**Hand-over after the visit to the metro maintenance contractor**

They service trains in depots and build most of their own field equipment. Fitters now walk the trench under each train with a lamp. They want a self-driving inspection robot that runs along the trench and holds cameras up to the bogies with an arm. They will take 20 a year.

- **Trench:** the vehicle must stay within 720 mm wide and 1,100 mm long, bumpers included. Ramps reach 5% and cable covers stand 5 mm high. Speed: 1.5 m/s.
- **Mass:** 280 kg at most, for the platform that lowers it into the trench.
- **View:** the camera must get 2,100 mm above the trench floor in the middle, and 1,100 mm to either side at 1,400 mm height. It needs 3D and 2D pictures, with its own light.
- **Payload:** 10 kg at the arm's end, camera head included. They will fit their own sensor heads, all made for flange ISO 9409-1-50-4-M6.
- **Power:** 6 h between charges at an average draw of 600 W. Their floor docks serve 48 V batteries at up to 50 A.
- **People** work in the same trench. It must stop for them on every side, and will be assessed to ISO 3691-4.
- **Surroundings:** indoors, with brake dust, oil and dripping water.
- **Repair:** their own fitters must get at battery and computers with hand tools, leaving the arm in place.

**Cost aim:** €60,000 for material and bought parts per robot.

**Our side:** we are a sheet-metal and machining shop. There is no money for moulds or dies at this number, and two fitters do the whole build.

The designer's answer:

## What the trench and the arm ask for

The hard case is an arm stretched level with 10 kg on it. The payload alone gives 10 × 9.81 × 1.35 = 132 N m at the shoulder. With the arm's own weight I estimate 270 N m. The vehicle must carry that moment sideways, on a narrow track, without tipping or losing grip.

I budget 230 kg, but a tally by piece comes nearer 250 kg, so loads use 250. The larger battery that the check asks for adds 10 kg, or 4%, and overturns no choice below.

## Height, grip and all-round sight

| Question | Option | Result at the brief's limits |
|---|---|---|
| Height | Arm on a fixed foot | Shoulder at 789, plus 612 + 572 = 1,973 mm at the wrist: the camera gets to 2,100 only with the arm almost straight, where it can hardly choose its view |
| | Arm 400 mm longer | Payload adds 39 N m and wrists about 20: some 330 N m, the joint's whole peak, before the longer tubes are counted |
| | **Arm on a 400 mm lift** | Shoulder rises to 1,179, wrist to 2,363 mm |
| Grip | Six wheels fixed to the frame | A 5 mm cover under the front castors lifts the drive wheels 2.5 mm |
| | Sprung drive wheels, four castors on the frame | With 500 N on each drive wheel the castors keep 1,450 N; × 0.167 m, when they have swivelled inwards, = 242 N m, less than the arm's 270 |
| | **Rocker on each side** | All six wheels stay down on ramps and on covers that cross the trench, save for two covers at a ramp's foot, with no spring under the body |
| Sight | Four corner scanners | Twice the scanner cost of the slot as drawn; the same once it gets its two low scanners |
| | **Two scanners in a slot round the body** | The body's waist lies in their blind angle |
| Arm | Bought complete | Takes about half the €60,000 |
| | **Own joints from bought gears, motors and bearings** | Our own turning and milling; the customer can mend it |

## Rockers that keep the drive wheels down

Each rocker hinges 145 mm behind the drive wheel and 205 mm ahead of the rear castor. The wheel therefore takes 205/350 = 59% of the hinge load. The front castors are on the frame. At the foot of a 5% ramp the rocker turns about 2.0° against the body. Cable covers on a ramp bring that to 2.6°, and to 3.2° the other way at a crest, so its stops let the drive wheel down by 3° and up by 3.5°.

Stretched sideways, the arm moves the centre of mass 270/(250 × 9.81) = 0.11 m. The front castors touch at least 0.167 m out, so the robot stands.

## A lift that takes the arm's moment

The mast is a 180 × 100 × 5 steel box on four blocks and two 20 mm rails. The blocks are 80 mm apart in height. The arm's 270 N m and about 60 N m from the lifted weight's offset from the screw give 330/0.08/2 = 2.1 kN per block, small for this size.

The rails sit on a steel channel with two feet. Its screws are only 38 mm apart front to back. Alone they would see roughly 330/0.038/2 = 4.3 kN each, and the 8 mm base plate would bend. A brace 0.3 m higher leads the moment into the side frames instead.

A 20 × 5 ball screw lifts about 70 kg. It would run back under load, so a 2 N m brake sits on the screw itself and holds even if the belt breaks.

## Torque needed and torque there

| Axis | Needs | Has |
|---|---|---|
| Wheels | 123 N for the 5% ramp + 49 N rolling | 2 × 35 N m / 0.1 m = 700 N |
| Lift screw | 690 N × 5 mm/(2π × 0.9) = 0.61 N m | 1.27 N m motor × 2 = 2.54 N m |
| Base | 270 × 0.05 = 14 N m on a ramp | 216 rated |
| Shoulder | 270 N m | 216 rated, 330 peak |
| Elbow | 121 N m | 108 rated, 150 peak |
| Wrists | 17 N m payload + about 3 own weight | 39 rated, 56 peak |

The shoulder's 5.4 N m motor gives 5.4 × 101 × 0.65 = 354 N m, so the gear sets the limit. The upper arm tube, 110 × 5, sees about 270,000/30,000 = 9 MPa at its bored ends, with the screw holes taken off. It is sized for stiffness.

One joint design comes in three sizes: strain wave gear, crossed roller bearing, frameless motor, hollow shaft, and a pin brake with a slip clutch. The clutch lets the pin drop in at speed without breaking the gear.

## What 20 a year allows

| Pieces | Material | Process | What it asks of the shape |
|---|---|---|---|
| Base plate, keels, side frames, rockers | S235 | laser, saw, brake, weld | Seats milled after welding |
| Lift tower, mast | S235 channel and box | saw, weld, mill | Rail seats in one set-up |
| Shells, hood, deck | 5052, 2 to 6 mm | laser, rolled corners | Curves in one direction only |
| Drive plates, arm adapter, arm plate | 6061 | milled | Flat, one set-up |
| Joint housings, forearm root | A356 | sand cast, machined | Rounded creases; even walls in the root |
| Arm tubes, output flanges | 6061 | turned | Round seats, radial screws |
| Joint caps, wheel housings | PA12 | printed | No mould; walls of 2.5 mm |
| Camera housing | 6061 | milled | Open tub with a flat lid |
| Light lenses | acrylic | laser | One flat outline |

The skin weighs about 18 kg in aluminium. In steel it would weigh 18 × 7.85/2.7 = 52 kg, and 284 kg in all breaks the limit.

## Seeing and stopping

Each scanner sees 275°. The waist is an octagon with flanks at 45°, and the two fields meet 405 × tan 42.5° = 371 mm from the middle, 49 mm outside the side bumpers. Switch bumpers run all round, and two stop buttons sit on the rear lid. Those are 0.88 m behind the front bumper, out of reach for someone ahead, so the front needs one too.

Bought parts also include the 48 V, 80 Ah battery, servos, wheel gearboxes, castors, drives, computers and cameras.

## Cables through a moving arm

Power and data run through the hollow joint shafts. The camera cable comes up through the base joint too, then runs on outside as a spiral, because customers will change heads. A flexible conduit loop follows the lift.

## Building it, and opening it again

1. Weld the frame, and mill the seats of tower and screw pedestal in one plane while it is open above.
2. Fit rockers, castors and lift, then screw in the cross beams.
3. Fit wheel drives, power tray, wheels and battery, then the skin.
4. Build the joints on the bench and lower the finished arm onto the lift.

Six screws free the rear lid; with its leads unplugged it comes off and bares the computers. The battery is unplugged through the side frame once the right side cover (four screws) is off. It slides out backwards when the rear shell (eight screws), the leads behind it and four M6 are out. The arm stays on for both.

## Check against the brief

- **Width, length:** met; 644 and 964 mm over the bumpers, of 720 and 1,100.
- **Mass:** 230 kg budgeted, about 250 by tally and 260 with the 100 Ah pack; to be weighed against 280.
- **Ramps, cable covers:** the ramp is met, with 700 N against 172; climbing covers isn't shown. From a standstill a square 5 mm edge takes √(37.5² − 32.5²)/32.5 = 0.58 of the front castors' load as push; the drive wheels' grip must be worked out against it, and larger castors fitted if it falls short. At the foot of a 5% ramp the skirt's rear edge sinks by 17.5 × 315/495 = 11 mm. With its lower edge at 14 mm it would clear the floor by only 3 mm and strike a 5 mm cover lying there; at 20 mm it clears the floor by 9 mm. With a cover under the front castors as well, the edge sinks by 22.5 × 315/495 = 14.3 mm and clears the floor by 5.7 mm, so it passes a second cover lying there by less than 1 mm; that is to be tested, and the skirt cut higher if it touches. The rockers' stops let the drive wheels down by 3° and up by 3.5°: a cover under the front castors there turns the rockers atan(22.5/495) = 2.6°, and one under the drive wheels at a ramp's crest atan((17.5 + 2 × 5)/495) = 3.2°. Covers under both castor pairs at the foot also ask for 3.2°, past the stop, and lift the drive wheels: these need a lower stop, and openings in the base plate under the motors. At 3° down the wheel motors clear the base plate by only about 1 mm, with their flanges over its gearbox openings, which must be checked on the first frame. A cover under one side only can lift a wheel; that and grip on an oily floor are to be tested.
- **1.5 m/s:** met; the motors turn at 3,580 a minute, above their rated 3,000, and still give five sixths of the 700 N, against 172 N needed.
- **2,100 mm high:** met; the wrist reaches 2,363.
- **1,100 mm sideways at 1,400:** met; this needs 1,122 mm from the shoulder, and the arm has 1,300.
- **10 kg:** met for short holds only. Near full stretch, shoulder and elbow run above rated torque, under peak. The camera head alone, about 2 kg, stays within rated. The controller rests longer holds there with heavier heads on the joints' brakes, whose clutches are meant to slip at 340 and 195 N m, against the 270 and 121 needed; that is to be tested.
- **Flange:** met; ISO 9409-1-50-4-M6.
- **Dock:** met for 48 V and 50 A; how the contacts meet the customer's docks is to be tested.
- **6 h:** met with a new pack run flat, at 48 × 80/600 = 6.4 h, but missed with an aged one: 5.1 h at 80% of its capacity. It must become a 100 Ah pack: 48 × 100 × 0.8/600 = 6.4 h at 80%, for about 10 kg more. Either way 6 h takes 94% of the charge; the pack's maker must allow that, or it must be larger still. Room for it has to be worked out, since the rear cross beam leaves only 4 mm over the present pack.
- **People, ISO 3691-4:** missed as drawn, and to be tested once changed. The scanners look out about 0.4 m above the floor, so lower obstacles are left to sonars, range sensors and bumpers. To stop for someone lying down, each end needs a further safety scanner at most 0.2 m up, in the stop circuit; room for it has to be found. The controller holds turns to 5° a second, so the corners, 0.55 m from the middle, move at 0.05 m/s: 5 mm in the 0.1 s allowed for relay and drives, half the side bumpers' hollow.
- **Dust, oil, drips:** missed as drawn, and to be tested once changed. Arm joints and head have gaskets and seals, and clip-in filter mats cover the body's eight vents, through which the fans would otherwise blow brake dust onto the electrics. But the floor is open round gearboxes and castors. These openings need covers that leave rockers and castors free, and their shape has to be worked out; whether the fans still cool enough through the mats is to be tested too.
- **Repair:** met; the battery, 39 kg as drawn and about 49 kg with 100 Ah, needs a trolley behind the robot.
- **3D and 2D pictures, own light:** met; the head holds a camera for each and a flash lamp.
- **Two fitters, 20 a year:** not shown; the first build's hours must be counted.
- **€60,000:** not costed; quotes must settle it before release. Own joints, unsprung rockers and the absence of moulds serve it; the five castings still need patterns, and the two low scanners use up what the slot saved.

Two more points stay open, and need limits set and tested in the controller. The arm has no end stops, so the controller must keep the outside cable from winding up. The camera head also passes the first wrist housing over a whole turn only with the last joint at 90°.

## Someone lying in the trench goes unseen

The model that follows lacks the low scanners, the front stop button, the 100 Ah pack, the rockers' lower stop with the openings under the motors, and the covers for the floor's openings. The low scanners hold up its release: without them the robot must not run among people. The rest has to be in before the first delivery.

design.py (build123d, millimetres) builds the pieces and their assembly, and ends with product, the parts list, where each made piece names the folder of its shop programs. Its other words: bodies: what moves as one, the first standing still; joins: how the copies of a body hold; joints: a tree, each at 0 in the pose drawn; stops: copies that meet at the end of a range; couples: gears, screws, belts and cables; rolls: how it runs on the floor; cables: drawn only; order: each copy with the way it comes from, and how far; show: about six seconds of the product at work; along: threaded on before the wire is fixed; slings: cloth or cord fast to two bodies; yearly: how many are made in a year; spec: the ratings, loads, sizes and flows of such a product; drives: what moves each axis; tools: tool points with their payload. Part 1 of 6:

FILE: design.py
"""Train undercarriage inspection robot: a two-wheel depot vehicle, a ball screw lift and a six-axis arm with a camera head."""
import math
from collections import defaultdict
from dataclasses import dataclass
from functools import cache
from itertools import pairwise

from build123d import *


# ---------------------------------------------------------------- standard sizes
PITCH = {3: 0.5, 4: 0.7, 5: 0.8, 6: 1, 8: 1.25, 10: 1.5, 12: 1.75}
CLEAR = {3: 3.4, 4: 4.5, 5: 5.5, 6: 6.6, 8: 9, 10: 11, 12: 13}
CAP_HEAD = {3: 5.5, 4: 7, 5: 8.5, 6: 10, 8: 13, 10: 16, 12: 18}  # ISO 4762
BUTTON_HEAD = {3: 5.7, 4: 7.6, 5: 9.5, 6: 10.5}  # ISO 7380
SUNK_HEAD = 2.24  # ISO 10642, times the thread
SUNK_BY = 0.3  # countersunk heads lie this far under the face
SLIP, BOND = 0.05, 0.1  # play of a spigot, play of a bonded seat
TIGHT, BUSH_TIGHT, JOURNAL_TIGHT = 0.04, 0.05, 0.01  # interference of a ground hub, a turned bush and a k6 journal
SEAL_TIGHT, LIP_PRESS = 0.2, 0.4  # a shaft seal is this much larger than its bore, and its lip this much smaller than its shaft
LEAD_IN = 0.5
EDGE_BREAK = 0.3  # milled on the cut edges of skin, deck, base plate and camera housing that a hand meets; they are drawn square
TRAVEL, FAR, SCREW_ROOM = 150, 800, 40  # how far pieces are carried on their way in

# ---------------------------------------------------------------- body
BODY_W, BODY_L, CORNER = 600, 920, 70
SKIN, SEAM, SKIN_HOLE_D = 2, 0.5, 5.5
INNER_W, INNER_L, INNER_CORNER = BODY_W - 2 * SKIN, BODY_L - 2 * SKIN, CORNER - SKIN
CORNER_AT = (BODY_W / 2 - CORNER, CORNER - BODY_L / 2)
SKIRT_Z, SHELL_Z, SLOT_Z, BAND_Z, DECK_Z = 20, 58, 390, 444, 570
SKIRT_GAP, SKIRT_SCREWS_Y = 120, (-340, -160, 160, 340)
SHELL_SEAM_Y = 200
SHELL_SCREWS_Y, COVER_SCREWS_Y, SKIN_SCREWS_Z = (215, 350), (-180, 180), (95, 370)
VENT_L, VENT_W, VENT_PITCH, VENTS, VENT_Y, VENT_Z = 70, 6, 9, 7, 90, 280
HOOD_INLET_Y, HOOD_OUTLET_Y, HOOD_VENT_Z = 112, 340, 505  # on both flanks, beside the computers
FAN, FAN_T, FAN_SCREWS, FAN_BLADES, FAN_AT = 80, 15, 71.5, 7, (VENT_Y, VENT_Z)
FILTER, FILTER_T, FILTER_EAR = 84, 8, 2  # outside each grille; the fan's screws bear on its ears
BUMPER_OUT, BUMPER_H, BUMPER_END_Y, BUMPER_LEAD_X = 22, 20, 205, 100
BUMPER_ROUND, BUMPER_HOLLOW, SIDE_BUMPER_LEAD_Y = 5, (8, 18), -144
LIGHT_X, LIGHT_Z, LIGHT_H, LIGHT_PROUD, LIGHT_BACK, LIGHT_EAR = 198, 271, 20, 1, 6, 10
SONAR_D, SONAR_Z, SIDE_SONAR_Z = 40, 220, 280
EYE_D, EYE_RIM_D, EYE_RIM_H, EYE_Z = 44, 52, 4, 503
PANEL_THREAD, PANEL_DEPTH, BUTTON_THREAD, RING_NUT_H = 30, 24, 22, 5
VISOR_X, VISOR_Z, VISOR_W, VISOR_H, VISOR_OUT = 180, 119, 92, 28, 9
VISOR_SLIT, VISOR_SLIT_DROP, VISOR_PLUG, VISOR_SCREWS = (72, 8), 6, (86, 24), ((-38, 5), (38, 5))
WAIST_W, WAIST_L, WAIST_NOSE, WAIST_CORNER, WAIST_LEDGE = 500, 700, 60, 40, 7  # its flanks run back from each nose at 45 degrees
SCANNER_BAY_W, SCANNER_Y, SCANNER, SCANNER_HOOD = 112, 405, (104, 96, 40), (84, 40)
SCANNER_SCREWS, SCANNER_LAMP = (80, 44), (24, -42)
BAND_FLOOR_T, RIM_T, RIM_W, DECK_T = 3, 6, 24, 4
DECK_SEAM_Y, DECK_SCREWS_X, DECK_SCREWS_Y = -18, 200, (-260, -45, 45, 260)
HOOD_SCREWS_X, HOOD_SCREWS_Y = 260, (-300, -100, 100, 300)
HATCH_W, HATCH_Y, HOOD_SHIFT = 290, (-343, 55), 100  # the lift's and the cables' way through the hood
DECK_TOP = DECK_Z + DECK_T
DECK_SEAL, DECK_GAP = 4, 3  # a sponge strip in the lid's seam
STOP_BUTTONS, ANTENNA_AT, MAIN_SWITCH_AT = ((-175, 395), (175, 395)), (0, 372), (100, 385)  # behind the bellows
KEY_SWITCH_AT, RESET_AT, RELEASE_AT = (-70, 408), (-120, 408), (-90, 364)

# ---------------------------------------------------------------- running gear, all
BASE_T, FLOOR_Z = 8, 50
BASE_Z = FLOOR_Z - BASE_T
TUBE_W, TUBE_H, TUBE_WALL, TUBE_R = 40, 20, 2, 3
KEEL_X, KEEL_L = 80, 840
BEAM_Z, BEAM_Y, BEAM_PLATE, BEAM_SCREWS = 332, 350, (48, 44), (24, 32)
BEAM_MIDDLE = BEAM_Z + TUBE_H / 2
SIDE_T, SIDE_L, SIDE_FLANGE, ARCH_W, ARCH_Z = 4, 750, 53, 310, 215
SIDE_WINDOWS = ((0, SIDE_SONAR_Z, 50, 50), (-VENT_Y, VENT_Z, 92, 92), (VENT_Y, VENT_Z, 92, 92),
                (-272, 205, 104, 190), (272, 205, 104, 190))  # a key reaches the battery's screws through the rear ones
SCANNER_PLATE_T = 4
SCANNER_Z = BEAM_Z + TUBE_H + SCANNER_PLATE_T
WHEEL_D, WHEEL_W, WHEEL_X, RIM_D, HUB_WEB = 200, 50, 255, 170, 10
AXLE_Z = WHEEL_D / 2
WHEEL_BAY_X, WHEEL_BAY_L, GEARBOX_BAY = 191, 224, (140, 100)  # the gearbox bay also passes the motor's flange
ARCH, ARCH_X, ARCH_WALL, ARCH_CORNER, ARCH_WINDOW = (233, 164.5, 72), 221, 2.5, 85, (96, 102)  # the wheel housing: long, high, deep
ARCH_FOOT, ARCH_SCREWS = (19, 17, 4), (284, 125)
DRIVE_PLATE, DRIVE_CORNER, DRIVE_PLATE_X, DRIVE_PLATE_Y, DRIVE_SCREWS, DRIVE_SCREWS_Y = (94, 160, 15), 6, 195, 30, (64, 28), 85
GEARBOX_SQ, GEARBOX_L, GEARBOX_PILOT, GEARBOX_NOSE, GEARBOX_PCD = 90, 45, 80, 61, 100
HUB_FLANGE_D, HUB_PCD, HUB_PILOT = 68, 50, 32
WHEEL_MOTOR = dict(square=80, length=140, pilot=70, circle=90, shaft=19, out=35, screw=6)
MOTOR_SOCKET, KEY = 42, (6, 2.5, 16)
HUB_FACE = WHEEL_X + WHEEL_W / 2 - HUB_WEB - DRIVE_PLATE_X
CASTOR_X, CASTOR_Y, CASTOR_H, CASTOR_BAY_D = 195, 350, 100, 150
CASTOR_D, CASTOR_W, CASTOR_TRAIL, CASTOR_PLATE, CASTOR_PLATE_T, CASTOR_SCREWS, CASTOR_AXLE = 75, 32, 28, 90, 5, 70, 12
HEAVY_T, HEAVY_RADIUS = 6, 9
BEAM_L = INNER_W - 2 * (SIDE_T + HEAVY_T)
CASTOR_BOX = (172, 110)
BUMPER_BAR_L, BUMPER_BAR_NOTCH = 456, (30, 22)
BRIDGE_W, BRIDGE_L, BRIDGE_Y, BRIDGE_Z = 568, 260, 290, 170
HINGE_X, HINGE_Y, HINGE_Z, LUG_T, LUG_R = 200, 145, 76, 12, 18
BOSS_D, BOSS_L, BOSS_PLAY, BUSH_D, BUSH_L, BUSH_FLANGE, BUSH_PLAY = 30, 100, 0.4, 18, 16, (24, 2), 0.6
FORK_W = BOSS_L + 2 * (BUSH_FLANGE[1] + BUSH_PLAY + LUG_T)
HINGE_PIN_D, CLIP, CLIP_GROOVE, CLIP_PLAY, PIN_END = 14, (12, 23, 1.3), 1.5, 0.6, 3.5
SUBFRAME_T, SUBFRAME_TOE, SUBFRAME_TOP, SUBFRAME_HEEL, SUBFRAME_TAIL, PAD_T = 12, 87, 146, 275, (390, 128), 8
SUBFRAME_DOWN, SUBFRAME_UP = 3, 3.5  # the drive wheel's way at a 5% ramp's foot and crest, with a 5 mm cover there
SUBFRAME_FEET = [math.floor(100 * (HINGE_Z - FLOOR_Z - SUBFRAME_TOE * math.sin(math.radians(swing))) / math.cos(math.radians(swing))) / 100
                 for swing in (SUBFRAME_DOWN, SUBFRAME_UP)]
TOW_HOLE_D, TOW_HOLE_Y, DRAIN_D, DRAIN_AT = 24, 426, 14, (40, -160)
BATTERY, BATTERY_Y, BATTERY_SCREWS, BATTERY_SOCKET_X = (480, 300, 158), 262, (520, 60), 185
BATTERY_EAR, BATTERY_STOP, BATTERY_PLAY = (540, 90, 4), (24, 48, 6), 0.5
CHARGER, CHARGER_Y, CHARGER_SCREWS_X, CHARGE_GUARD_AT = (100, 50, 24), -428, 38, (-84, -402)

# ---------------------------------------------------------------- lift
LIFT_Y, LIFT_DOWN, LIFT_UP = -210, 10, 390
PLATE, PLATE_CORNER, PLATE_Z, WELL, WELL_CORNER = (345, 380, 15), 10, 685, (250, 206), 14
FRAME_T, PLEATS, PLEAT_DEPTH, CLOTH_RUN, BELLOWS_SCREWS = 4, 8, 40, 4, (290, 240)
BELLOWS_WAY, BELLOWS_H = (264, 299), PLATE_Z - DECK_TOP - 2 * FRAME_T
TOWER_W, TOWER_D, TOWER_T, TOWER_H, TOWER_MITRE, TOWER_Y, SKIM = 180, 60, 8, 564, 50, -111, 1
TOWER_PLATE_T, TOWER_FOOT_W, TOWER_SCREWS, TOWER_PIN, TOWER_SEAT = 12, 40, (224, 38), 8, (274, 74, 10)  # feet, rib and brace are cut from one plate
BRACE_Y, BRACE_W, BRACE_TONGUE_W, BRACE_SCREW, BRACE_SLIDE, RIB_NOTCH = -29, 36, 32, (50, -70), 4, (30, 28)
TOWER_MIDDLE, BRACE_Z, RIB_Z = TOWER_Y + TOWER_D / 2, BEAM_MIDDLE - TOWER_PLATE_T / 2, BEAM_MIDDLE + TOWER_PLATE_T / 2
WASHER = (8.4, 16, 1.6)  # ISO 7089 M8
RAIL_X, RAIL_W, RAIL_H, RAIL_L, RAIL_Z, RAIL_PITCH, RAIL_SCREWS, RAIL_SEAT_W = 60, 20, 17.5, 560, 52, 60, 9, 24  # HGR20
BLOCK_W, BLOCK_L, BLOCK_H, BLOCK_SCREWS, BLOCK_Z = 44, 77.5, 30, (32, 36), (103, 183)  # HGH20CA
RAIL_Y, RAIL_SEAT_X = TOWER_Y + SKIM, RAIL_X + (RAIL_SEAT_W - RAIL_W) / 2  # each rail is pushed against its seat's inner edge
MAST_W, MAST_D, MAST_T, MAST_R, MAST_Z, MAST_SKIM, MAST_SEAT_L = 180, 100, 5, 8, 72, 0.5, 154
MAST_Y = RAIL_Y - BLOCK_H + MAST_SKIM - MAST_D / 2
MAST_PORT_D, MAST_PORT_Z, GROMMET_WALL, GROMMET_LIP = 24, 520, 3.5, 1.5
HEAD_PLATE, HEAD_PLATE_Z = (250, 256, 12), 635
ADAPTER, ADAPTER_CORNER, ADAPTER_SCREWS = (240, 196, 15), 9, (212, 110)
ADAPTER_Z = HEAD_PLATE_Z + HEAD_PLATE[2]
SPACER_D, SPACER_WALL, SPACERS = 16, 4, (120, 236)
SCREW_Y, SCREW_D, SCREW_LEAD, SCREW_JOURNAL, SCREW_END = -292, 20, 5, 15, 12
PEDESTAL, PEDESTAL_X, PEDESTAL_WAY, PEDESTAL_TOP, PEDESTAL_SCREWS = (164, 98, 42.5), 40, 74, 10, (140, 86)
PEDESTAL_SEAT, SEAT_SKIM, NUT_SEAT_D = (174, 108, 10), 0.5, 60  # seats that are milled after welding
PEDESTAL_Z = FLOOR_Z - SEAT_SKIM + PEDESTAL[2]
THRUST_D, THRUST_H, THRUST_LIP, THRUST_HOUSING_D, THRUST_PILOT, THRUST_PCD, THRUST_CAP_T = 32, 18, 4, 74, 46, 60, 6  # 7002 pair
SOCKET_WAY_D, THRUST_FLOOR = 37, 3  # room for the lock nut's 33 mm socket
SCREW_BRAKE_H, BRAKE_KEY, PULLEY_KEYS, PULLEY_KEY_L = 20, (6, 2), (4, 5), 14  # DIN 6885
SET_SCREW_L = 6  # on the shaft's flat it ends 1.3 under the small pulley's grooves, clear of the belt's teeth
THRUST_Z = PEDESTAL_Z + THRUST_LIP
BUFFER_D, BUFFER_H, BUFFER_WASHER_T = 34, 12, 6
NUT_D, NUT_L, NUT_FLANGE_D, NUT_FLANGE_T, NUT_FLATS, NUT_PCD = 36, 42, 58, 10, 44, 47  # SFU2005-3, DIN 69051 form B
SCREW_BRAKE_Z = THRUST_Z + THRUST_H + THRUST_CAP_T
NUT_Z = SCREW_BRAKE_Z + SCREW_BRAKE_H + BUFFER_H + LIFT_DOWN
SCREW_TOP = NUT_Z + NUT_L + LIFT_UP + BUFFER_H
SHELF_W, SHELF_T = 66, 12
SHELF_TOP = NUT_Z + NUT_FLANGE_T + SHELF_T - SEAT_SKIM
GUSSET_L, GUSSET_H, GUSSET_T, GUSSET_TOE = 50, 110, 4, 6
BELT_PITCH, BELT_W, BELT_T, PULLEY_TEETH, PULLEY_Z, PULLEY_RIM, LIFT_MOTOR_X = 5, 15, 2, (40, 20), 57, 2, 81  # HTD 315-5M-15
LIFT_MOTOR = dict(square=60, length=145, pilot=50, circle=70, shaft=14, out=30, screw=5)
BELT_SLIDE, BELT_SLACKEN, MOTOR_SLOT_W, NUT_PLATE, NUT_PLATE_WAY_D = 7, 5.5, 6, 62, 40  # the motor slides in slots to fit and tension the belt
LIMIT_LEAD, LIMIT_THREAD, LIMIT_NUT, LIMIT_ENDS, RAIL_SINK = 5, 12, (18, 6), (-23, 27), 8.5
LIMIT_Z = (MAST_Z - LIFT_DOWN + LIMIT_LEAD, MAST_Z + LIFT_UP - LIMIT_LEAD)  # the mast's lower edge passes each switch before its buffer
LINER_PLAY, WELL_SEAL = 0.2, (4, 10)
WAY_D, DRIVER_WAY_D, GLAND_THREAD, WELL_DRAIN_D, HEAD_DRAIN_D, WELL_DRAIN_AT = 30, 11, 16, 6, 7.5, (79, 60)

# ---------------------------------------------------------------- electrics, all
PILLAR_H, TRAY_T = 130, 4
TRAY_Z = FLOOR_Z + PILLAR_H + TRAY_T
PILLARS = [(side * x, y) for side in (-1, 1) for x, y in ((140, 88), (150, -70), (184, -248))]
TRAY_HALF = ((218, 96), (218, -104), (242, -104), (242, -264), (126, -264), (126, -46))
MOUNT_D, MOUNT_H, MOUNTS = 15, 15, (410, 240)
CONTROL_TRAY, CONTROL_Y = (500, 310), 190
CONTROL_Z = BAND_Z + BAND_FLOOR_T + MOUNT_H + TRAY_T
EAR, EAR_T, SOCKET_H, FRONT_SOCKETS = 12, 2, 6, ("Arm controller", "Image computer")
CASES = {"Servo drive": (44, 96, 110), "Converter": (60, 96, 60), "Contactor": (52, 76, 70), "Bus block": (44, 96, 36), "Main fuse": (26, 80, 36),
         "Breaker": (30, 80, 76), "Safety relay": (44, 76, 100), "Arm controller": (190, 250, 88), "Image computer": (180, 110, 76),
         "Main computer": (116, 100, 56), "Router": (56, 100, 36), "Converter fuse": (26, 60, 36), "Charge guard": (44, 60, 50),
         "Charge fuse": (26, 60, 36), "Precharge relay": (26, 60, 44)}
POWER_UNITS = {"Servo drive": ((-108, 24), (108, 24), (154, -170)), "Converter": ((-184, 24),), "Contactor": ((44, 24),), "Bus block": ((-36, 24),),
               "Main fuse": ((200, 24),), "Breaker": ((162, 24),), "Safety relay": ((212, -170),), "Converter fuse": ((2, 24),),
               "Charge fuse": ((200, -74),), "Precharge relay": ((-72, 24),)}
CONTROL_UNITS = {"Arm controller": ((-98, 190),), "Image computer": ((102, 112),), "Main computer": ((70, 266),), "Router": ((164, 266),)}
BOARD, BOARD_CORNER, BOARD_AT, BOARD_SCREWS = (90, 130, 1.6), 3, (-184, -170), (80, 120)
BOARD_PLUGS = {"J1": (0, 54), "J2": (25, 54), **{f"J{n}": (-36, y) for n, y in zip((3, 11, 5, 6, 13, 14, 8), range(-45, 46, 15))},
               **{f"J{n}": (36, y) for n, y in zip((4, 7, 12, 10, 9, 15, 16), range(-45, 46, 15))}}
CABLE_BEND, HATCH_LANE, DECK_LANE_Z = 3.5, 5, 486  # bend radius in diameters; where cables rise; where they run to the deck lid
LOOP_D, LOOP_R, LOOP_OUT, CLAMP_EAR = 20, 60, 16, (30, 22, 3)  # the flexible conduit that follows the lift
LOOP_X, LOOP_Z, LOOP_LEGS = -MAST_W / 2 - LOOP_OUT, 180, (290, 220)  # the middle of its bend; its legs on the mast and on the tower
STANDOFF_H, CAP_STANDOFF_H, STANDOFF_AF, STANDOFF_STUD = 20, 15, 5.5, 6


# ---------------------------------------------------------------- arm
@dataclass(frozen=True)
class Joint:
    """One size of joint. Heights run from the housing's output face toward the cap. The inside is."""
    name: str
    radius: float  # barrel
    wall: float
    rim: tuple  # the slanted rim: away from the neck, at the neck
    top: float  # cap
    crown: float
    gear_r: float  # output bearing, outside
    gear_circle: float  # radius of its screws
    race_r: float
    race: tuple  # its outer ring, from and to
    seat: float  # the flexspline's brim bears here
    spline_r: float  # circular spline
    spline_circle: float
    spline_h: float
    cup_r: float  # flexspline
    screw: int
    screws: int  # radial screws of its socket
    screw_l: int
    journal: float  # rotor bearings' bore
    hub: float  # wave generator's bore
    hollow: float
    tube: tuple  # cable tube: outside, wall
    stator_d: float
    rotor_d: float
    stack: float
    winding: float
    star_r: float
    pillar_r: float
    web: float  # output flange
    socket: tuple  # its socket: across, deep
    radial: int  # thread of the radial screws
    seal_w: float  # the output's shaft seal, between barrel and circular spline
    nose_seal: tuple  # the rotor shaft's seal in the output flange: shaft, bore, width
    lining: tuple  # the brake's friction ring: inside, outside
    spring: tuple  # its disc spring: outside, thickness, fitted height
    rated: float  # N m
    peak: float
    speed: float  # degrees a second

    @property
    def bore_r(self): return self.radius - self.wall

    @property
    def bearing_r(self): return self.journal / 2 + BEARING_WALL

    @property
    def front(self): return self.seat + BEARING_LIP + WAVE_H

    @property
    def stack_z(self): return self.front + BEARING_W + 1 + self.winding

    @property
    def ledge(self): return self.stack_z + self.stack + self.winding + 2

    @property
    def shield_top(self): return self.ledge + SHIELD_T

    @property
    def shield_circle(self): return round((self.stator_d / 2 + self.bore_r) / 2, 1)

    @property
    def register_r(self): return self.cup_r + REGISTER

    @property
    def collar_z(self): return self.ledge + BEARING_W

    @property
    def clutch_z(self): return self.collar_z + COLLAR_NECK

    @property
    def star_z(self): return self.clutch_z + COLLAR_T + LINING_T

    @property
    def groove_z(self): return self.star_z + STAR_T + self.spring[2]

    @property
    def disc_z(self): return self.clutch_z + CLUTCH_H

    @property
    def board_z(self): return self.shield_top + STANDOFF_H

    @property
    def reach(self): return GAP + self.web + self.socket[1]


@dataclass(frozen=True)
class Neck:
    """The side branch of a housing, which ends in a spigot for a tube or the next joint."""
    height: float
    root_d: float
    end_d: float
    shoulder: float
    spigot: tuple  # across, long
    bore_d: float
    screw: int
    screws: int
    row: float  # its screws, from the shoulder
    window: tuple  # the cables' way into the barrel: across, height


GAP, BEARING_W, BEARING_WALL, BEARING_LIP, WAVE_H, SHIELD_T, PILOT_H = 1, 7, 6, 1, 1, 6, 2
SHIELD_LIP, BEARING_CAP_T, BEARING_CAP_W, BEARING_CAP_NIP, COLLAR_NECK = 1.5, 2, 7.5, 0.2, 4  # the rear bearing is clamped; the front one floats on its spring
STAR_T, STAR_TEETH, DISC_T, RING_T, PCB_T, TOOTH_H = 3, 6, 1.5, 2.5, 1.6, 0.4
REGISTER, REGISTER_PLAY = 2.5, 0.02  # the circular spline's ground registers, outside the flexspline's cup
COLLAR_T, LINING_T, CLUTCH_H, SPRING_PRESS, RETAINER, RETAINER_GROOVE = 1.5, 1, 7.5, 0.2, (2, 0.6), (0.5, 0.7)  # the brake's slip clutch
BRIM_SCREWS, SPLINE_SCREWS = 12, 16  # as the reducers' catalogue has them
CAP_WALL, CAP_GAP, CAP_LIP, CAP_BOSS_D, CAP_FLOOR, BLEND = 2.5, 2, 3, 10, 3, 2.5
GASKET = (4, 3)  # sponge strip, wide and thick; a cap on its bosses squeezes it by a third
SOLENOID_H, PIN_Z, READER_H = 13, 9, 17.5
PLUG_H, PLUG_SPAN, LEAD_INSET, CORE_PITCH = 9, 22, 5, 3.3  # the drive's sockets, and the leads that arch into them
SHIELD_SCREWS_AT, PILLARS_AT, BRAKE_AT, READER_AT, MOTOR_LEAD_AT, EARS_APART = 30, 60, 105, 232, 270, 19
LARGE = Joint("Large", radius=75, wall=5, rim=(108, 153), top=165, crown=15, gear_r=71, gear_circle=66, race_r=59, race=(18, 38), seat=41,
              spline_r=55, spline_circle=50, spline_h=16, cup_r=41, screw=5, screws=8, screw_l=35, journal=35, hub=32, hollow=25, tube=(22, 1.5),
              stator_d=115, rotor_d=76, stack=26, winding=5, star_r=34, pillar_r=54, web=11, socket=(130, 14), radial=5,
              seal_w=12, nose_seal=(30, 37, 4), lining=(34, 48), spring=(46, 0.7, 1.1), rated=216, peak=330, speed=120)
MEDIUM = Joint("Medium", radius=60, wall=5, rim=(86, 119), top=130, crown=12, gear_r=55, gear_circle=51, race_r=45.5, race=(16, 31), seat=34,
               spline_r=42.5, spline_circle=38.5, spline_h=13, cup_r=32, screw=4, screws=8, screw_l=25, journal=30, hub=28, hollow=22, tube=(20, 1.5),
               stator_d=94, rotor_d=62, stack=18, winding=4, star_r=28, pillar_r=42, web=9, socket=(104, 13), radial=4,
               seal_w=10, nose_seal=(26, 34, 4), lining=(30, 40), spring=(40, 0.6, 0.9), rated=108, peak=150, speed=180)
SMALL = Joint("Small", radius=45, wall=4, rim=(71, 95), top=109, crown=11, gear_r=40, gear_circle=37, race_r=32, race=(12, 24), seat=26.5,
              spline_r=30, spline_circle=27, spline_h=10, cup_r=22, screw=3, screws=6, screw_l=20, journal=20, hub=19, hollow=15.5, tube=(14, 1),
              stator_d=68, rotor_d=44, stack=13, winding=3.5, star_r=20, pillar_r=31, web=7.5, socket=(71, 11), radial=4,
              seal_w=8, nose_seal=(18, 24, 3), lining=(20, 28), spring=(28, 0.4, 0.65), rated=39, peak=56, speed=180)
BASE_NECK = Neck(78, 142, 142, 80, (130, 13.5), 114, 5, 8, 7, (28, 106))
SHOULDER_NECK = Neck(70, 126, 112, 95, (101, 24), 85, 5, 8, 12, (28, 106))
ELBOW_NECK = Neck(59, 112, 112, 72, (101, 24), 85, 5, 8, 12, (22, 87))
ROOT_NECK = Neck(45.5, 84, 84, 68, (71, 22), 57, 4, 8, 11, (0, 0))
WRIST_NECK = Neck(48, 82, 82, 48, (71, 10.5), 57, 4, 6, 5.5, (18, 71))
UPPER_ARM, FOREARM, UPPER_TUBE_D, FOREARM_TUBE_D, ARM_TUBE_WALL = 612, 572, 110, 80, 5
UPPER_TUBE_L, FOREARM_TUBE_L = UPPER_ARM - SHOULDER_NECK.shoulder - ELBOW_NECK.shoulder, FOREARM - ROOT_NECK.shoulder - WRIST_NECK.shoulder
ROOT_H, ROOT_WALL, ROOT_LIP_R, ROOT_LIP_H, ROOT_CAP_H, ROOT_CROWN, ROOT_CAP_CIRCLE = 94, 7, 44, 12, 15, 9, 50
FOOT_D, FOOT_T, FOOT_H, FOOT_PCD, FOOT_PIN, FOOT_SLOT = 190, 12, 23, 170, 8, 10
FOOT_Z = ADAPTER_Z + ADAPTER[2]
TOOL_L, TOOL_D, TOOL_BOSS, TOOL_PCD, TOOL_RECESS, TOOL_PIN, TOOL_WALL = 24.5, 63, 6.5, 50, 31.5, 6, 16  # ISO 9409-1-50-4-M6
TOOL_PIN_IN, TOOL_PIN_OUT = 10, 6
HEAD, HEAD_CORNER, HEAD_WALL, HEAD_FLOOR, HEAD_PILOT_H = (156, 118, 61), 13, 5, 10, 4
HEAD_ROOM, HEAD_ROOM_CORNER = (HEAD[0] - 2 * HEAD_WALL, HEAD[1] - 2 * HEAD_WALL), HEAD_CORNER - HEAD_WALL
BAFFLE_T, BAFFLE_NOTCH, BAFFLE_NOTCH_Y = 4, (8, 7), 16  # the lamp's wall, and its leads' way over it
LID, LID_T, LID_CORNER, HEAD_FLANGE_T, LID_SCREWS, LID_SCREW_PITCH = (176, 138), 3, 16, 8, (166, 128), 44
LID_GASKET_T, LID_REBATE, PANE_T, PANE_LAP, LENS_MARGIN = 3, 2, 3, 5, 6  # the margin lets a ray pass 40 degrees off a lens's axis
DEPTH_CAMERA, DEPTH_CAMERA_AT, DEPTH_CAMERA_SCREWS = (120, 26, 44), (0, -28), ((-50, 0), (50, 0))
AREA_CAMERA, AREA_CAMERA_AT, AREA_CAMERA_SCREWS = (29, 29, 29), (42, 28), ((-9, 9), (9, -9))
LAMP, LAMP_AT, LAMP_SCREWS, GLAND_AT = (52, 24, 44), (-37.5, 32), ((-7, -7), (7, 7)), (0, 32)
DEPTH_LENSES, AREA_LENSES, LAMP_LENSES = ((-46, 18, 3), (0, 22, 3), (46, 18, 3)), ((0, 28, 18),), ((-16, 14, 3), (0, 14, 3), (16, 14, 3))  # x, across, high
WINDOWS = {"Camera window": (DEPTH_CAMERA_AT, DEPTH_LENSES), "Area camera window": (AREA_CAMERA_AT, AREA_LENSES), "Lamp window": (LAMP_AT, LAMP_LENSES)}
FITTING_X, FITTING_DIP, FITTING_SEAT, FITTING_L, FITTING_HEAD = 66, 25, (24, 3), 75, (32, 34)
CONDUIT_D, HOLDER_W, HOLDER_WALL, HOLDER_EYE, HOLDER_FOOT, HOLDER_SCREWS, HOLDERS_AT, HOLDER_TURN = 12, 12, 3, 51, (14, 42), 28, (55, 285, 400), 140
CAMERA_CABLE_D, CAMERA_LEAD_D, COIL_R, COIL_PITCH, COIL_SAG, WRIST_COIL_PITCH = 8, 5, 11.5, 19, (16, 20, 0), 10
POSE = {"base": -15, "shoulder": 8.5, "elbow": 41.5, "wrist 1": 45, "wrist 2": -155, "wrist 3": 180}
ARM_RANGE, GEAR_RATIO, WHEEL_RATIO = 360, 101, 25  # a 100:1 reducer gives 101 at its circular spline


# ================================================================ features
UP, FLIP = (Align.CENTER, Align.CENTER, Align.MIN), Rot(180, 0, 0)
ALONG_X, TO_FRONT = Rot(0, 90, 0), Rot(90, 0, 0)
SIDES, ENDS = (-1, 1), (Rot(0, 0, 0), Rot(0, 0, 180))


def broken(outline):
    """The corners of an outline; a third number on a corner is its chamfer."""
    corners = []
    for before, corner, after in zip(outline[-1:] + outline[:-1], outline, outline[1:] + outline[:1]):
        if len(corner) == 2:
            corners.append(corner)
            continue
        for other in (before, after):
            share = corner[2] / math.dist(corner[:2], other[:2])
            corners.append(tuple(corner[i] + (other[i] - corner[i]) * share for i in (0, 1)))
    return corners


def turn(outline, mode=Mode.ADD, at=Location()):
    """Revolves an outline of (radius, height) about the z axis of a place."""
    with BuildSketch(Plane(at * Plane.XZ.location)) as section:
        Polygon(*broken(outline), align=None)
    revolve(section.sketch, Axis(at.position, Plane(at).z_dir), mode=mode)


def sleeve(inner_d, outer_d, low, high, edge=0.0, mode=Mode.ADD):
    """A plain ring or disc."""
    cut = (edge,) if edge else ()
    inner = cut if inner_d else ()
    turn([(inner_d / 2, low, *inner), (outer_d / 2, low, *cut), (outer_d / 2, high, *cut), (inner_d / 2, high, *inner)], mode)


def slab(width, length, low, high, corner=0.0, at=(0, 0), mode=Mode.ADD, plane=Plane.XY):
    """A block with rounded corners, between two heights over a plane."""
    with BuildSketch(plane.offset(low)) as outline:
        with Locations(at):
            RectangleRounded(width, length, corner) if corner else Rectangle(width, length)
    extrude(outline.sketch, high - low, mode=mode)


@cache
def cutter(outline):
    with BuildPart() as tool:
        turn(list(outline))
    return tool.part


def cut(spots, *outline):
    """Sinks a round form at each spot, whose z points out of the face."""
    tool = cutter(outline)
    with Locations(*spots):
        add(tool, mode=Mode.SUBTRACT)


def drill(spots, d, depth):
    cut(spots, (0, 0), (d / 2, 0), (d / 2, -depth), (0, -depth))


def blind(spots, d, depth):
    cut(spots, (0, 0), (d / 2, 0), (d / 2, -depth), (0, -depth - 0.3 * d))


def tap(spots, d, depth):
    """A blind thread, with its core hole three pitches deeper."""
    core, floor = (d - PITCH[d]) / 2, depth + 3 * PITCH[d]
    cut(spots, (0, 0), (d / 2, 0), (d / 2, -depth), (core, -depth), (core, -floor), (0, -floor - 0.6 * core))


def countersink(spots, d, depth):
    mouth, hole = SUNK_HEAD * d / 2 + SUNK_BY, CLEAR[d] / 2
    cut(spots, (0, 0.5), (mouth + 0.5, 0.5), (hole, hole - mouth), (hole, -depth), (0, -depth))


def counterbore(spots, d, depth, head=None):
    mouth, hole, head = CAP_HEAD[d] / 2 + 0.5, CLEAR[d] / 2, head or d + 0.4
    cut(spots, (0, 0), (mouth, 0), (mouth, -head), (hole, -head), (hole, -depth), (0, -depth))


def circle(radius, count, z, start=None):
    """Spots on a circle; by default they straddle the x axis."""
    start = 180 / count if start is None else start
    return [Rot(0, 0, start + 360 * k / count) * Pos(radius, 0, z) for k in range(count)]


def radial(radius, count, z):
    return [spot * ALONG_X for spot in circle(radius, count, z)]


def corners(span, z, at=(0, 0)):
    return [Pos(at[0] + i * span[0] / 2, at[1] + j * span[1] / 2, z) for i in SIDES for j in SIDES]


def below(spots):
    return [spot * FLIP for spot in spots]


def moved(place, spots):
    return [place * spot for spot in spots]


# ================================================================ standard parts
@cache
def make_cap_screw(d, length):
    with BuildPart() as screw:
        turn([(0, -length), (d / 2, -length, d / 10), (d / 2, 0), (CAP_HEAD[d] / 2, 0), (CAP_HEAD[d] / 2, d, d / 10), (0, d)])
        hexagon(0.8 * d, d / 2, d, Mode.SUBTRACT)
    return screw.part


@cache
def make_button_screw(d, length):
    with BuildPart() as screw:
        head, high = BUTTON_HEAD[d] / 2, 0.55 * d
        turn([(0, -length), (d / 2, -length, d / 10), (d / 2, 0), (head, 0), (0.9 * head, 0.4 * high), (0.4 * head, high), (0, high)])
        hexagon(0.6 * d, high / 3, high, Mode.SUBTRACT)
    return screw.part


@cache
def make_sunk_screw(d, length):
    with BuildPart() as screw:
        head = SUNK_HEAD * d / 2
        turn([(0, -length), (d / 2, -length, d / 10), (d / 2, d / 2 - head), (head, 0), (0, 0)])
        hexagon(0.6 * d, -0.4 * d, 0, Mode.SUBTRACT)
    return screw.part


@cache
def make_set_screw(d, length):
    with BuildPart() as screw:
        sleeve(0, d, -length, 0, d / 10)
        hexagon(d / 2, -d / 2, 0, Mode.SUBTRACT)
    return screw.part


@cache
def make_dowel(d, length):
    with BuildPart() as pin:
        sleeve(0, d, 0, length, d / 10)
    return pin.part


def make_washer():
    with BuildPart() as washer:
        sleeve(*WASHER[:2], 0, WASHER[2])
    return washer.part


def hexagon(across, low, high, mode=Mode.ADD):
    with BuildSketch(Plane.XY.offset(low)) as outline:
        RegularPolygon(across / 2, 6, major_radius=False)
    extrude(outline.sketch, high - low, mode=mode)


@cache
def make_standoff(d, height, across, stud):
    """A hexagon pillar with a stud below and a thread above."""
    with BuildPart() as pillar:
        hexagon(across, 0, height)
        sleeve(0, d, -stud, 0)
        drill([Pos(0, 0, height)], d, 2.5 * d)
    return pillar.part


@cache
def make_nut(d, across, height, collar=0.0):
    with BuildPart() as nut:
        hexagon(across, 0, height)
        if collar:
            turn([(0, height), (0.47 * across, height), (0.4 * across, height + collar), (0, height + collar)])
        drill([Pos(0, 0, height + collar)], d, height + collar)
    return nut.part


def make_ring_nut(d):
    return make_nut(d, d + 6, RING_NUT_H)


def ball_track(land, width):
    return [(land, width / 2 - 1.5), (land - 0.9, width / 2 - 0.6), (land - 0.9, width / 2 + 0.6), (land, width / 2 + 1.5)]


@cache
def make_inner_ring(bore, outer, width):
    with BuildPart() as ring:
        land = bore / 2 + 0.16 * (outer - bore)
        turn([(bore / 2, 0, 0.3), (land, 0), *ball_track(land, width), (land, width), (bore / 2, width, 0.3)])
    return ring.part


@cache
def make_outer_ring(bore, outer, width):
    """With the balls, cage and shields."""
    with BuildPart() as ring:
        land = bore / 2 + 0.16 * (outer - bore) + SLIP
        turn([(land, 0), *ball_track(land, width), (land, width), (outer / 2, width, 0.3), (outer / 2, 0, 0.3)])
    return ring.part


# ================================================================ arm: housings, tubes, caps
def neck_place(neck):
    """The neck's shoulder, with z pointing out of it."""
    return Pos(neck.shoulder, 0, neck.height) * ALONG_X


def neck_outline(neck):
    spigot_r, spigot_l = (neck.spigot[0] - SLIP) / 2, neck.spigot[1]
    return [(0, -neck.shoulder), (neck.root_d / 2, -neck.shoulder), (neck.end_d / 2, 0), (spigot_r, 0), (spigot_r, spigot_l, LEAD_IN), (0, spigot_l)]


def neck_screws(neck, radius):
    return radial(radius, neck.screws, neck.row)


def blend_neck(part):
    """Rounds the crease between barrel and neck."""
    fillet([edge for edge in part.edges() if edge.geom_type == GeomType.BSPLINE], BLEND)


def tap_spigot(neck):
    drill(moved(neck_place(neck), neck_screws(neck, neck.spigot[0] / 2)), neck.screw, (neck.spigot[0] - neck.bore_d) / 2 + 0.5)


def rim_place(size):
    """The slanted plane on which housing and cap meet."""
    low, high = size.rim
    return Pos(0, 0, (low + high) / 2) * Rot(0, -math.degrees(math.atan2(high - low, 2 * size.radius)), 0)


def barrel_room(size):
    """From the output face: gear seat, web with the front bearing's seat, stator seat, ledge for the shield."""
    bearing_r, stator_r, lip, floor, top = size.bearing_r, size.stator_d / 2, size.seat + BEARING_LIP, size.front + BEARING_W, size.rim[1] + 1
    return [(0, 0), (size.gear_r + LEAD_IN, 0), (size.gear_r, LEAD_IN), (size.gear_r, size.seat), (bearing_r - 2, size.seat), (bearing_r - 2, lip),
            (bearing_r, lip), (bearing_r, floor, LEAD_IN), (stator_r - 2, floor), (stator_r - 2, size.stack_z), (stator_r, size.stack_z),
            (stator_r, size.ledge, LEAD_IN), (size.bore_r, size.ledge), (size.bore_r, top), (0, top)]


@cache
def neck_room(size, neck):
    """The hollow of the neck up to the barrel's wall, and the cables' window through that wall."""
    with BuildPart() as room:
        turn([(0, -neck.shoulder), (neck.bore_d / 2, -neck.shoulder), (neck.bore_d / 2, neck.spigot[1]), (0, neck.spigot[1])], at=neck_place(neck))
        sleeve(0, 2 * size.radius - 1, -1, size.top, mode=Mode.SUBTRACT)
        blend_neck(room)
        across, height = neck.window
        slab(across, across, size.stator_d / 2 - 6, size.radius + 1, across / 2 - 2, (0, height), plane=Plane.YZ)
    return room.part


@cache
def make_housing(size, neck):
    """A joint's cast housing: a barrel with a slanted rim, and a neck."""
    room = neck_room(size, neck)
    with BuildPart() as housing:
        sleeve(0, 2 * size.radius, 0, size.rim[1] + 1)
        turn(neck_outline(neck), at=neck_place(neck))
        blend_neck(housing)
        turn(barrel_room(size), Mode.SUBTRACT)
        add(room, mode=Mode.SUBTRACT)
        split(bisect_by=Plane(rim_place(size)), keep=Keep.BOTTOM)
        tap(below(circle(size.gear_circle, BRIM_SCREWS, size.seat)), size.screw, size.screw_l - size.seat + size.race[0] + 1.5)
        tap(circle(size.shield_circle, 3, size.ledge, SHIELD_SCREWS_AT), 3, 7.5)
        tap_spigot(neck)
    return housing.part


def fitting_place():
    """The spot face on the side of the base housing's neck."""
    return Pos(FITTING_X, 0, BASE_NECK.height) * Rot(-90 - FITTING_DIP, 0, 0) * Pos(0, 0, BASE_NECK.root_d / 2 - FITTING_SEAT[1])


def make_base_housing():
    casting = make_housing(LARGE, BASE_NECK)
    with BuildPart() as housing:
        add(casting)
        drill([fitting_place() * Pos(0, 0, FITTING_SEAT[1] + 1)], FITTING_SEAT[0], FITTING_SEAT[1] + 1)
        drill([fitting_place()], GLAND_THREAD, (BASE_NECK.root_d - BASE_NECK.bore_d) / 2)
    return housing.part


def make_shoulder_housing():
    return make_housing(LARGE, SHOULDER_NECK)


def make_elbow_housing():
    return make_housing(MEDIUM, ELBOW_NECK)


def make_wrist_housing():
    return make_housing(SMALL, WRIST_NECK)


def root_outline():
    spigot_r, spigot_l = (MEDIUM.socket[0] - SLIP) / 2, MEDIUM.socket[1] - 0.5
    return [(0, -spigot_l), (spigot_r, -spigot_l, LEAD_IN), (spigot_r, 0), (MEDIUM.radius, 0), (MEDIUM.radius, ROOT_H), (0, ROOT_H)]


def root_room(past=0):
    wide, low = MEDIUM.radius - ROOT_WALL, 0.5 - MEDIUM.socket[1] - past
    return [(0, low), (ROOT_LIP_R, low), (ROOT_LIP_R, 2), (wide, ROOT_LIP_H), (wide, ROOT_H - 2 * ROOT_LIP_H), (ROOT_LIP_R, ROOT_H - ROOT_LIP_H - 2),
            (ROOT_LIP_R, ROOT_H + past), (0, ROOT_H + past)]


def root_way():
    """The neck's hollow, wider up to the spigot so that the wall stays even."""
    wide, bore = ROOT_NECK.root_d / 2 - ROOT_WALL, ROOT_NECK.bore_d / 2
    return [(0, -ROOT_NECK.shoulder), (wide, -ROOT_NECK.shoulder), (wide, bore - wide - 3), (bore, -3), (bore, ROOT_NECK.spigot[1]), (0, ROOT_NECK.spigot[1])]


@cache
def make_forearm_root():
    """The cast elbow piece between the elbow's output flange and the forearm tube."""
    with BuildPart() as root:
        turn(root_outline())
        turn(neck_outline(ROOT_NECK), at=neck_place(ROOT_NECK))
        blend_neck(root)
        turn(root_room(), Mode.SUBTRACT)
        turn(root_way(), Mode.SUBTRACT, neck_place(ROOT_NECK))
        drill(radial(MEDIUM.socket[0] / 2, MEDIUM.screws, -MEDIUM.socket[1] / 2), MEDIUM.radial, MEDIUM.socket[0] / 2 - ROOT_LIP_R + 0.5)
        tap(circle(ROOT_CAP_CIRCLE, 3, ROOT_H, PILLARS_AT), 3, 6.5)
        tap_spigot(ROOT_NECK)
    return root.part


def dome(radius, low, top, crown, mode=Mode.ADD):
    """A cylinder with a rounded top edge."""
    with BuildSketch(Plane.XZ) as section:
        Polygon((0, low), (radius, low), (radius, top), (0, top), align=None)
        fillet(section.vertices().sort_by_distance((radius, top, 0))[0], crown)
    revolve(section.sketch, Axis.Z, mode=mode)


@cache
def cap_band(size, inner_r, outer_r, low, high):
    """A ring between two planes parallel to the slanted rim."""
    with BuildPart() as band:
        sleeve(2 * inner_r, 2 * outer_r, 0, size.top)
        split(bisect_by=Plane(rim_place(size)).offset(low), keep=Keep.TOP)
        split(bisect_by=Plane(rim_place(size)).offset(high), keep=Keep.BOTTOM)
    return band.part


def cap_seat(size):
    return size.board_z + PCB_T + CAP_STANDOFF_H


@cache
def make_cap(size):
    """The pale blue lid: its lip enters the barrel, and three bosses stand on the pillars. Printed at this number"""
    lip_r = size.bore_r - 0.4
    bands = [cap_band(size, lip_r - 2, size.radius - 2, CAP_GAP, CAP_GAP + 2), cap_band(size, lip_r - 2, lip_r, -CAP_LIP, CAP_GAP)]
    with BuildPart() as cap:
        dome(size.radius, size.rim[0] - 1, size.top, size.crown)
        dome(size.radius - CAP_WALL, size.rim[0] - 1, size.top - CAP_WALL, size.crown - CAP_WALL, Mode.SUBTRACT)
        split(bisect_by=Plane(rim_place(size)).offset(CAP_GAP), keep=Keep.TOP)
        add(bands)
        with Locations(*circle(size.pillar_r, 3, cap_seat(size), PILLARS_AT)):
            Cylinder(CAP_BOSS_D / 2, size.top - 1 - cap_seat(size), align=UP)
        counterbore(circle(size.pillar_r, 3, size.top, PILLARS_AT), 3, size.top - cap_seat(size), size.top - cap_seat(size) - CAP_FLOOR)
    return cap.part


def make_cap_gasket(size):
    """Stuck on the slanted rim; drawn free."""
    return cap_band(size, size.radius - GASKET[0], size.radius, 0, GASKET[1])


def make_root_gasket():
    with BuildPart() as gasket:
        sleeve(2 * (MEDIUM.radius - GASKET[0]), 2 * MEDIUM.radius, 0, GASKET[1])
    return gasket.part


def make_root_cap():
    with BuildPart() as cap:
        dome(MEDIUM.radius, CAP_GAP, ROOT_CAP_H, ROOT_CROWN)
        dome(MEDIUM.radius - CAP_WALL, 0, ROOT_CAP_H - CAP_WALL, ROOT_CROWN - CAP_WALL, Mode.SUBTRACT)
        sleeve(2 * (ROOT_CAP_CIRCLE + 3), 2 * MEDIUM.radius - 2, CAP_GAP, CAP_GAP + 2)
        with Locations(*circle(ROOT_CAP_CIRCLE, 3, 0, PILLARS_AT)):
            Cylinder(CAP_BOSS_D / 2, ROOT_CAP_H - 1, align=UP)
        counterbore(circle(ROOT_CAP_CIRCLE, 3, ROOT_CAP_H, PILLARS_AT), 3, ROOT_CAP_H, ROOT_CAP_H - CAP_FLOOR)
    return cap.part


def tube_screws(outer_d, length, first, second):
    return neck_screws(first, outer_d / 2), moved(Pos(0, 0, length) * FLIP, neck_screws(second, outer_d / 2))


def holder_places():
    return [Pos(0, 0, along) * Rot(0, 0, HOLDER_TURN) for along in HOLDERS_AT]


def holder_screws(out):
    return [Pos(FOREARM_TUBE_D / 2 + out, 0, side * HOLDER_SCREWS / 2) * ALONG_X for side in SIDES]


def arm_tube(outer_d, length, first, second, threads=()):
    """A drawn tube, bored at both ends for the spigots."""
    with BuildPart() as tube:
        outer, inner, seat = outer_d / 2, outer_d / 2 - ARM_TUBE_WALL, first.spigot[0] / 2
        near, far = first.spigot[1] + 2, length - second.spigot[1] - 2
        turn([(seat, 0, LEAD_IN), (outer, 0, LEAD_IN), (outer, length, LEAD_IN), (seat, length, LEAD_IN), (seat, far), (inner, far), (inner, near), (seat, near)])
        for neck, spots in zip((first, second), tube_screws(outer_d, length, first, second)):
            countersink(spots, neck.screw, ARM_TUBE_WALL + 1)
        if threads:
            drill(threads, 4, ARM_TUBE_WALL + 1)
    return tube.part


def make_upper_arm_tube():
    return arm_tube(UPPER_TUBE_D, UPPER_TUBE_L, SHOULDER_NECK, ELBOW_NECK)


def make_forearm_tube():
    return arm_tube(FOREARM_TUBE_D, FOREARM_TUBE_L, ROOT_NECK, WRIST_NECK, [spot for holder in holder_places() for spot in moved(holder, holder_screws(0))])


def make_foot():
    """Four M8 on a 170 circle; a hole and a slot for two 8 mm pins."""
    with BuildPart() as foot:
        inner, spigot_r, top = BASE_NECK.bore_d / 2, (LARGE.socket[0] - SLIP) / 2, FOOT_H + BASE_NECK.spigot[1]
        turn([(inner, 0, LEAD_IN), (FOOT_D / 2, 0, LEAD_IN), (FOOT_D / 2, FOOT_T, 1), (LARGE.radius - 1, FOOT_T), (LARGE.radius - 1, FOOT_H, LEAD_IN),
              (spigot_r, FOOT_H), (spigot_r, top, LEAD_IN), (inner, top, LEAD_IN)])
        drill(circle(FOOT_PCD / 2, 4, FOOT_T), CLEAR[8], FOOT_T)
        drill([Pos(FOOT_PCD / 2, 0, FOOT_T)], FOOT_PIN, FOOT_T)
        with BuildSketch():
            with Locations((-FOOT_PCD / 2, 0)):
                SlotOverall(FOOT_SLOT, FOOT_PIN + SLIP)
        extrude(amount=FOOT_T, mode=Mode.SUBTRACT)
        drill(radial(LARGE.socket[0] / 2, LARGE.screws, FOOT_H + LARGE.socket[1] / 2), LARGE.radial, LARGE.socket[0] / 2 - inner + 0.5)
    return foot.part

def make_tool_flange():
    """ISO 9409-1-50-4-M6, on a spigot for the last joint."""
    with BuildPart() as flange:
        inner, spigot_r, low, outer = WRIST_NECK.bore_d / 2, (SMALL.socket[0] - SLIP) / 2, -WRIST_NECK.spigot[1], SMALL.radius - 1
        recess, floor = TOOL_RECESS / 2, TOOL_L - TOOL_WALL
        turn([(inner, low, LEAD_IN), (spigot_r, low, LEAD_IN), (spigot_r, 0), (outer, 0, LEAD_IN), (outer, TOOL_L - TOOL_BOSS, 3), (TOOL_D / 2, TOOL_L - TOOL_BOSS),
              (TOOL_D / 2, TOOL_L, LEAD_IN), (recess, TOOL_L, LEAD_IN), (recess, TOOL_L - 6), (8, TOOL_L - 6), (8, floor), (inner, floor)])
        tap(circle(TOOL_PCD / 2, 4, TOOL_L), 6, 10)
        blind([Pos(TOOL_PCD / 2, 0, TOOL_L)], TOOL_PIN, TOOL_PIN_IN + 0.5)
        drill(radial(SMALL.socket[0] / 2, SMALL.screws, -SMALL.socket[1] / 2), SMALL.radial, SMALL.socket[0] / 2 - inner + 0.5)
    return flange.part


# ================================================================ arm: inside a joint, all
def flange_screws(size):
    return below(circle(size.spline_circle, SPLINE_SCREWS, -GAP - size.web, 0))


def nose_seal_z(size):
    return PILOT_H - size.nose_seal[2]


def socket_screws(size):
    return radial(size.radius - 1, size.screws, size.socket[1] / 2 - size.reach)


@cache
def make_output_flange(size):
    """Its pilot enters the circular spline's register and holds the rotor shaft's seal; its socket takes the neighbour's spigot."""
    with BuildPart() as flange:
        outer, socket, floor, tube = size.radius - 1, size.socket[0] / 2, -GAP - size.web, (size.tube[0] + BOND) / 2
        way, pilot, seal, seal_z = size.tube[0] / 2 - size.tube[1], size.register_r - SLIP / 2, size.nose_seal[1] / 2, nose_seal_z(size)
        turn([(way, floor, LEAD_IN), (socket, floor), (socket, -size.reach, LEAD_IN), (outer, -size.reach, LEAD_IN), (outer, -GAP, LEAD_IN), (size.spline_r, -GAP),
              (size.spline_r, 0), (pilot, 0), (pilot, PILOT_H, LEAD_IN), (seal, PILOT_H, LEAD_IN), (seal, seal_z), (tube, seal_z, LEAD_IN), (tube, floor + 2), (way, floor + 2)])
        counterbore(flange_screws(size), size.screw, -floor)
        countersink(socket_screws(size), size.radial, outer - socket + 0.5)
    return flange.part


@cache
def make_shaft_seal(shaft, bore, width):
    """A radial lip seal, drawn free, with its open side toward the grease."""
    inner, outer, section = shaft / 2, (bore + SEAL_TIGHT) / 2, (bore - shaft) / 2
    with BuildPart() as seal:
        turn([(inner + 0.15 * section, 0), (outer, 0), (outer, width, 0.3), (outer - 0.3 * section, width), (outer - 0.3 * section, 0.3 * width),
              (inner + 0.4 * section, 0.3 * width), (inner + 0.3 * section, 0.85 * width), (inner - LIP_PRESS / 2, 0.75 * width)])
    return seal.part


def make_joint_seal(size):
    """Pressed in the barrel's mouth; its lip runs on the circular spline's ground outside."""
    return make_shaft_seal(2 * size.spline_r, 2 * size.gear_r, size.seal_w)


def tube_span(size):
    return 2 - GAP - size.web, size.disc_z + DISC_T + 1 + RING_T


@cache
def make_cable_tube(size):
    """Guards the cables in the rotor shaft, and brings the output's angle back to its encoder. A mandrel centres it while its bond cures."""
    with BuildPart() as tube:
        sleeve(size.tube[0] - 2 * size.tube[1], size.tube[0], *tube_span(size))
    return tube.part


def groove_span(size):
    """The spring holds the retaining ring against the groove's outer flank."""
    return size.groove_z + RETAINER[1] - RETAINER_GROOVE[1], size.groove_z + RETAINER[1]


def rotor_seat_d(size):
    return size.journal + 3.5


@cache
def make_rotor_shaft(size):
    """From the output end: seal, wave generator, front bearing, shoulder, rotor, rear bearing, the brake's clutch with its groove, and code disc."""
    with BuildPart() as shaft:
        hub, journal, seat, bore = (size.hub + TIGHT) / 2, (size.journal + JOURNAL_TIGHT) / 2, (rotor_seat_d(size) - SLIP) / 2, size.hollow / 2
        nose, tip, low, step, rear, top = size.nose_seal[0] / 2, nose_seal_z(size) + 1, PILOT_H + 1, size.spline_h, size.ledge, size.disc_z + DISC_T
        root, groove = size.hub / 2 - RETAINER_GROOVE[0], groove_span(size)
        turn([(bore, tip), (nose, tip, 0.3), (nose, low), (hub, low, 0.2), (hub, step), (journal, step, 0.2), (journal, size.front + BEARING_W),
              (seat, size.front + BEARING_W), (seat, size.stack_z - 2), (seat + 2, size.stack_z - 2), (seat + 2, size.stack_z), (seat, size.stack_z), (seat, rear, 0.3),
              (journal, rear), (journal, size.collar_z - LEAD_IN, 0.2), (hub, size.collar_z - LEAD_IN), (hub, groove[0]), (root, groove[0]), (root, groove[1]), (hub, groove[1]),
              (hub, top, 0.3), (bore, top)])
    return shaft.part


def ear_spots(size, angle, z):
    return [Rot(0, 0, angle) * Pos(size.star_r + 10, side * EARS_APART / 2, z) for side in SIDES]


def motor_lead_place(size, z):
    return Rot(0, 0, MOTOR_LEAD_AT) * Pos((size.stator_d + size.rotor_d) / 4, 0, z)


def bearing_cap_screws(size, z):
    return circle(size.bearing_r + BEARING_CAP_W / 2, 3, z, PILLARS_AT)


@cache
def make_end_shield(size):
    """Carries the rear bearing on a lip, the brake's solenoid, the encoders' head and the board."""
    with BuildPart() as shield:
        seat, pilot, outer = size.bearing_r, (size.stator_d - SLIP) / 2, size.bore_r - 0.5
        low, top = size.ledge - SHIELD_LIP, size.collar_z - BEARING_CAP_NIP
        turn([(seat - 2, low), (pilot, low, LEAD_IN), (pilot, size.ledge), (outer, size.ledge), (outer, size.shield_top, 0.3), (seat + BEARING_CAP_W, size.shield_top),
              (seat + BEARING_CAP_W, top), (seat, top, 0.3), (seat, size.ledge), (seat - 2, size.ledge)])
        drill(bearing_cap_screws(size, top), 3, top - low)
        drill(circle(size.shield_circle, 3, size.shield_top, SHIELD_SCREWS_AT), CLEAR[3], SHIELD_T + 2)
        ears = ear_spots(size, BRAKE_AT, size.shield_top) + ear_spots(size, READER_AT, size.shield_top)
        drill(circle(size.pillar_r, 3, size.shield_top, PILLARS_AT) + ears, 3, SHIELD_T + 2)
        drill([motor_lead_place(size, size.shield_top)], 7, SHIELD_T + 2)
    return shield.part


@cache
def make_bearing_cap(size):
    """Clamps the rear bearing's outer ring on the shield's lip, so the rotor takes the wave generator's thrust, 210 N at most, either way."""
    with BuildPart() as cap:
        sleeve(2 * (size.bearing_r - 2), 2 * (size.bearing_r + BEARING_CAP_W), 0, BEARING_CAP_T)
        drill(bearing_cap_screws(size, BEARING_CAP_T), CLEAR[3], BEARING_CAP_T)
    return cap.part


@cache
def make_brake_collar(size):
    """Pressed on the rotor shaft, it holds the rear bearing's inner ring against its shoulder; its flange carries the friction ring."""
    with BuildPart() as collar:
        bore, hub, flange, neck = size.hub / 2, size.journal / 2 + 1.5, size.lining[1] / 2, COLLAR_NECK
        turn([(bore, 0, 0.3), (hub, 0, 0.3), (hub, neck), (flange, neck), (flange, neck + COLLAR_T), (bore, neck + COLLAR_T, 0.3)])
    return collar.part


@cache
def make_friction_ring(size):
    with BuildPart() as ring:
        sleeve(*size.lining, 0, LINING_T)
    return ring.part


@cache
def make_brake_spring(size):
    """A disc spring, drawn a little higher than it sits: its rim presses on the star, its bore's edge on the retaining ring."""
    outer, thick, height = size.spring
    with BuildPart() as spring:
        bore = size.hub / 2 + 0.25
        turn([(bore, height), (bore, height - thick), (outer / 2, -SPRING_PRESS), (outer / 2, thick - SPRING_PRESS)])
    return spring.part


@cache
def make_retaining_ring(size):
    with BuildPart() as ring:
        root = size.hub - 2 * RETAINER_GROOVE[0]
        sleeve(root, root + 2 * RETAINER[0], 0, RETAINER[1])
    return ring.part


@cache
def make_brake_star(size):
    """Without power the solenoid's pin springs in between its teeth. It turns on the shaft, clamped on the friction ring by 350, 240 or 105 N,
    and slips at 3.4, 1.9 or 0.6 N m: 340, 195 or 60 N m at the joint, over the arm's weight and under what pin and reducer bear."""
    with BuildPart() as star:
        with BuildSketch():
            Circle(size.star_r)
            with PolarLocations(size.star_r + 1, STAR_TEETH):
                Circle(size.star_r / 3.2, mode=Mode.SUBTRACT)
            Circle((size.hub + BOND) / 2, mode=Mode.SUBTRACT)
        extrude(amount=STAR_T)
    return star.part
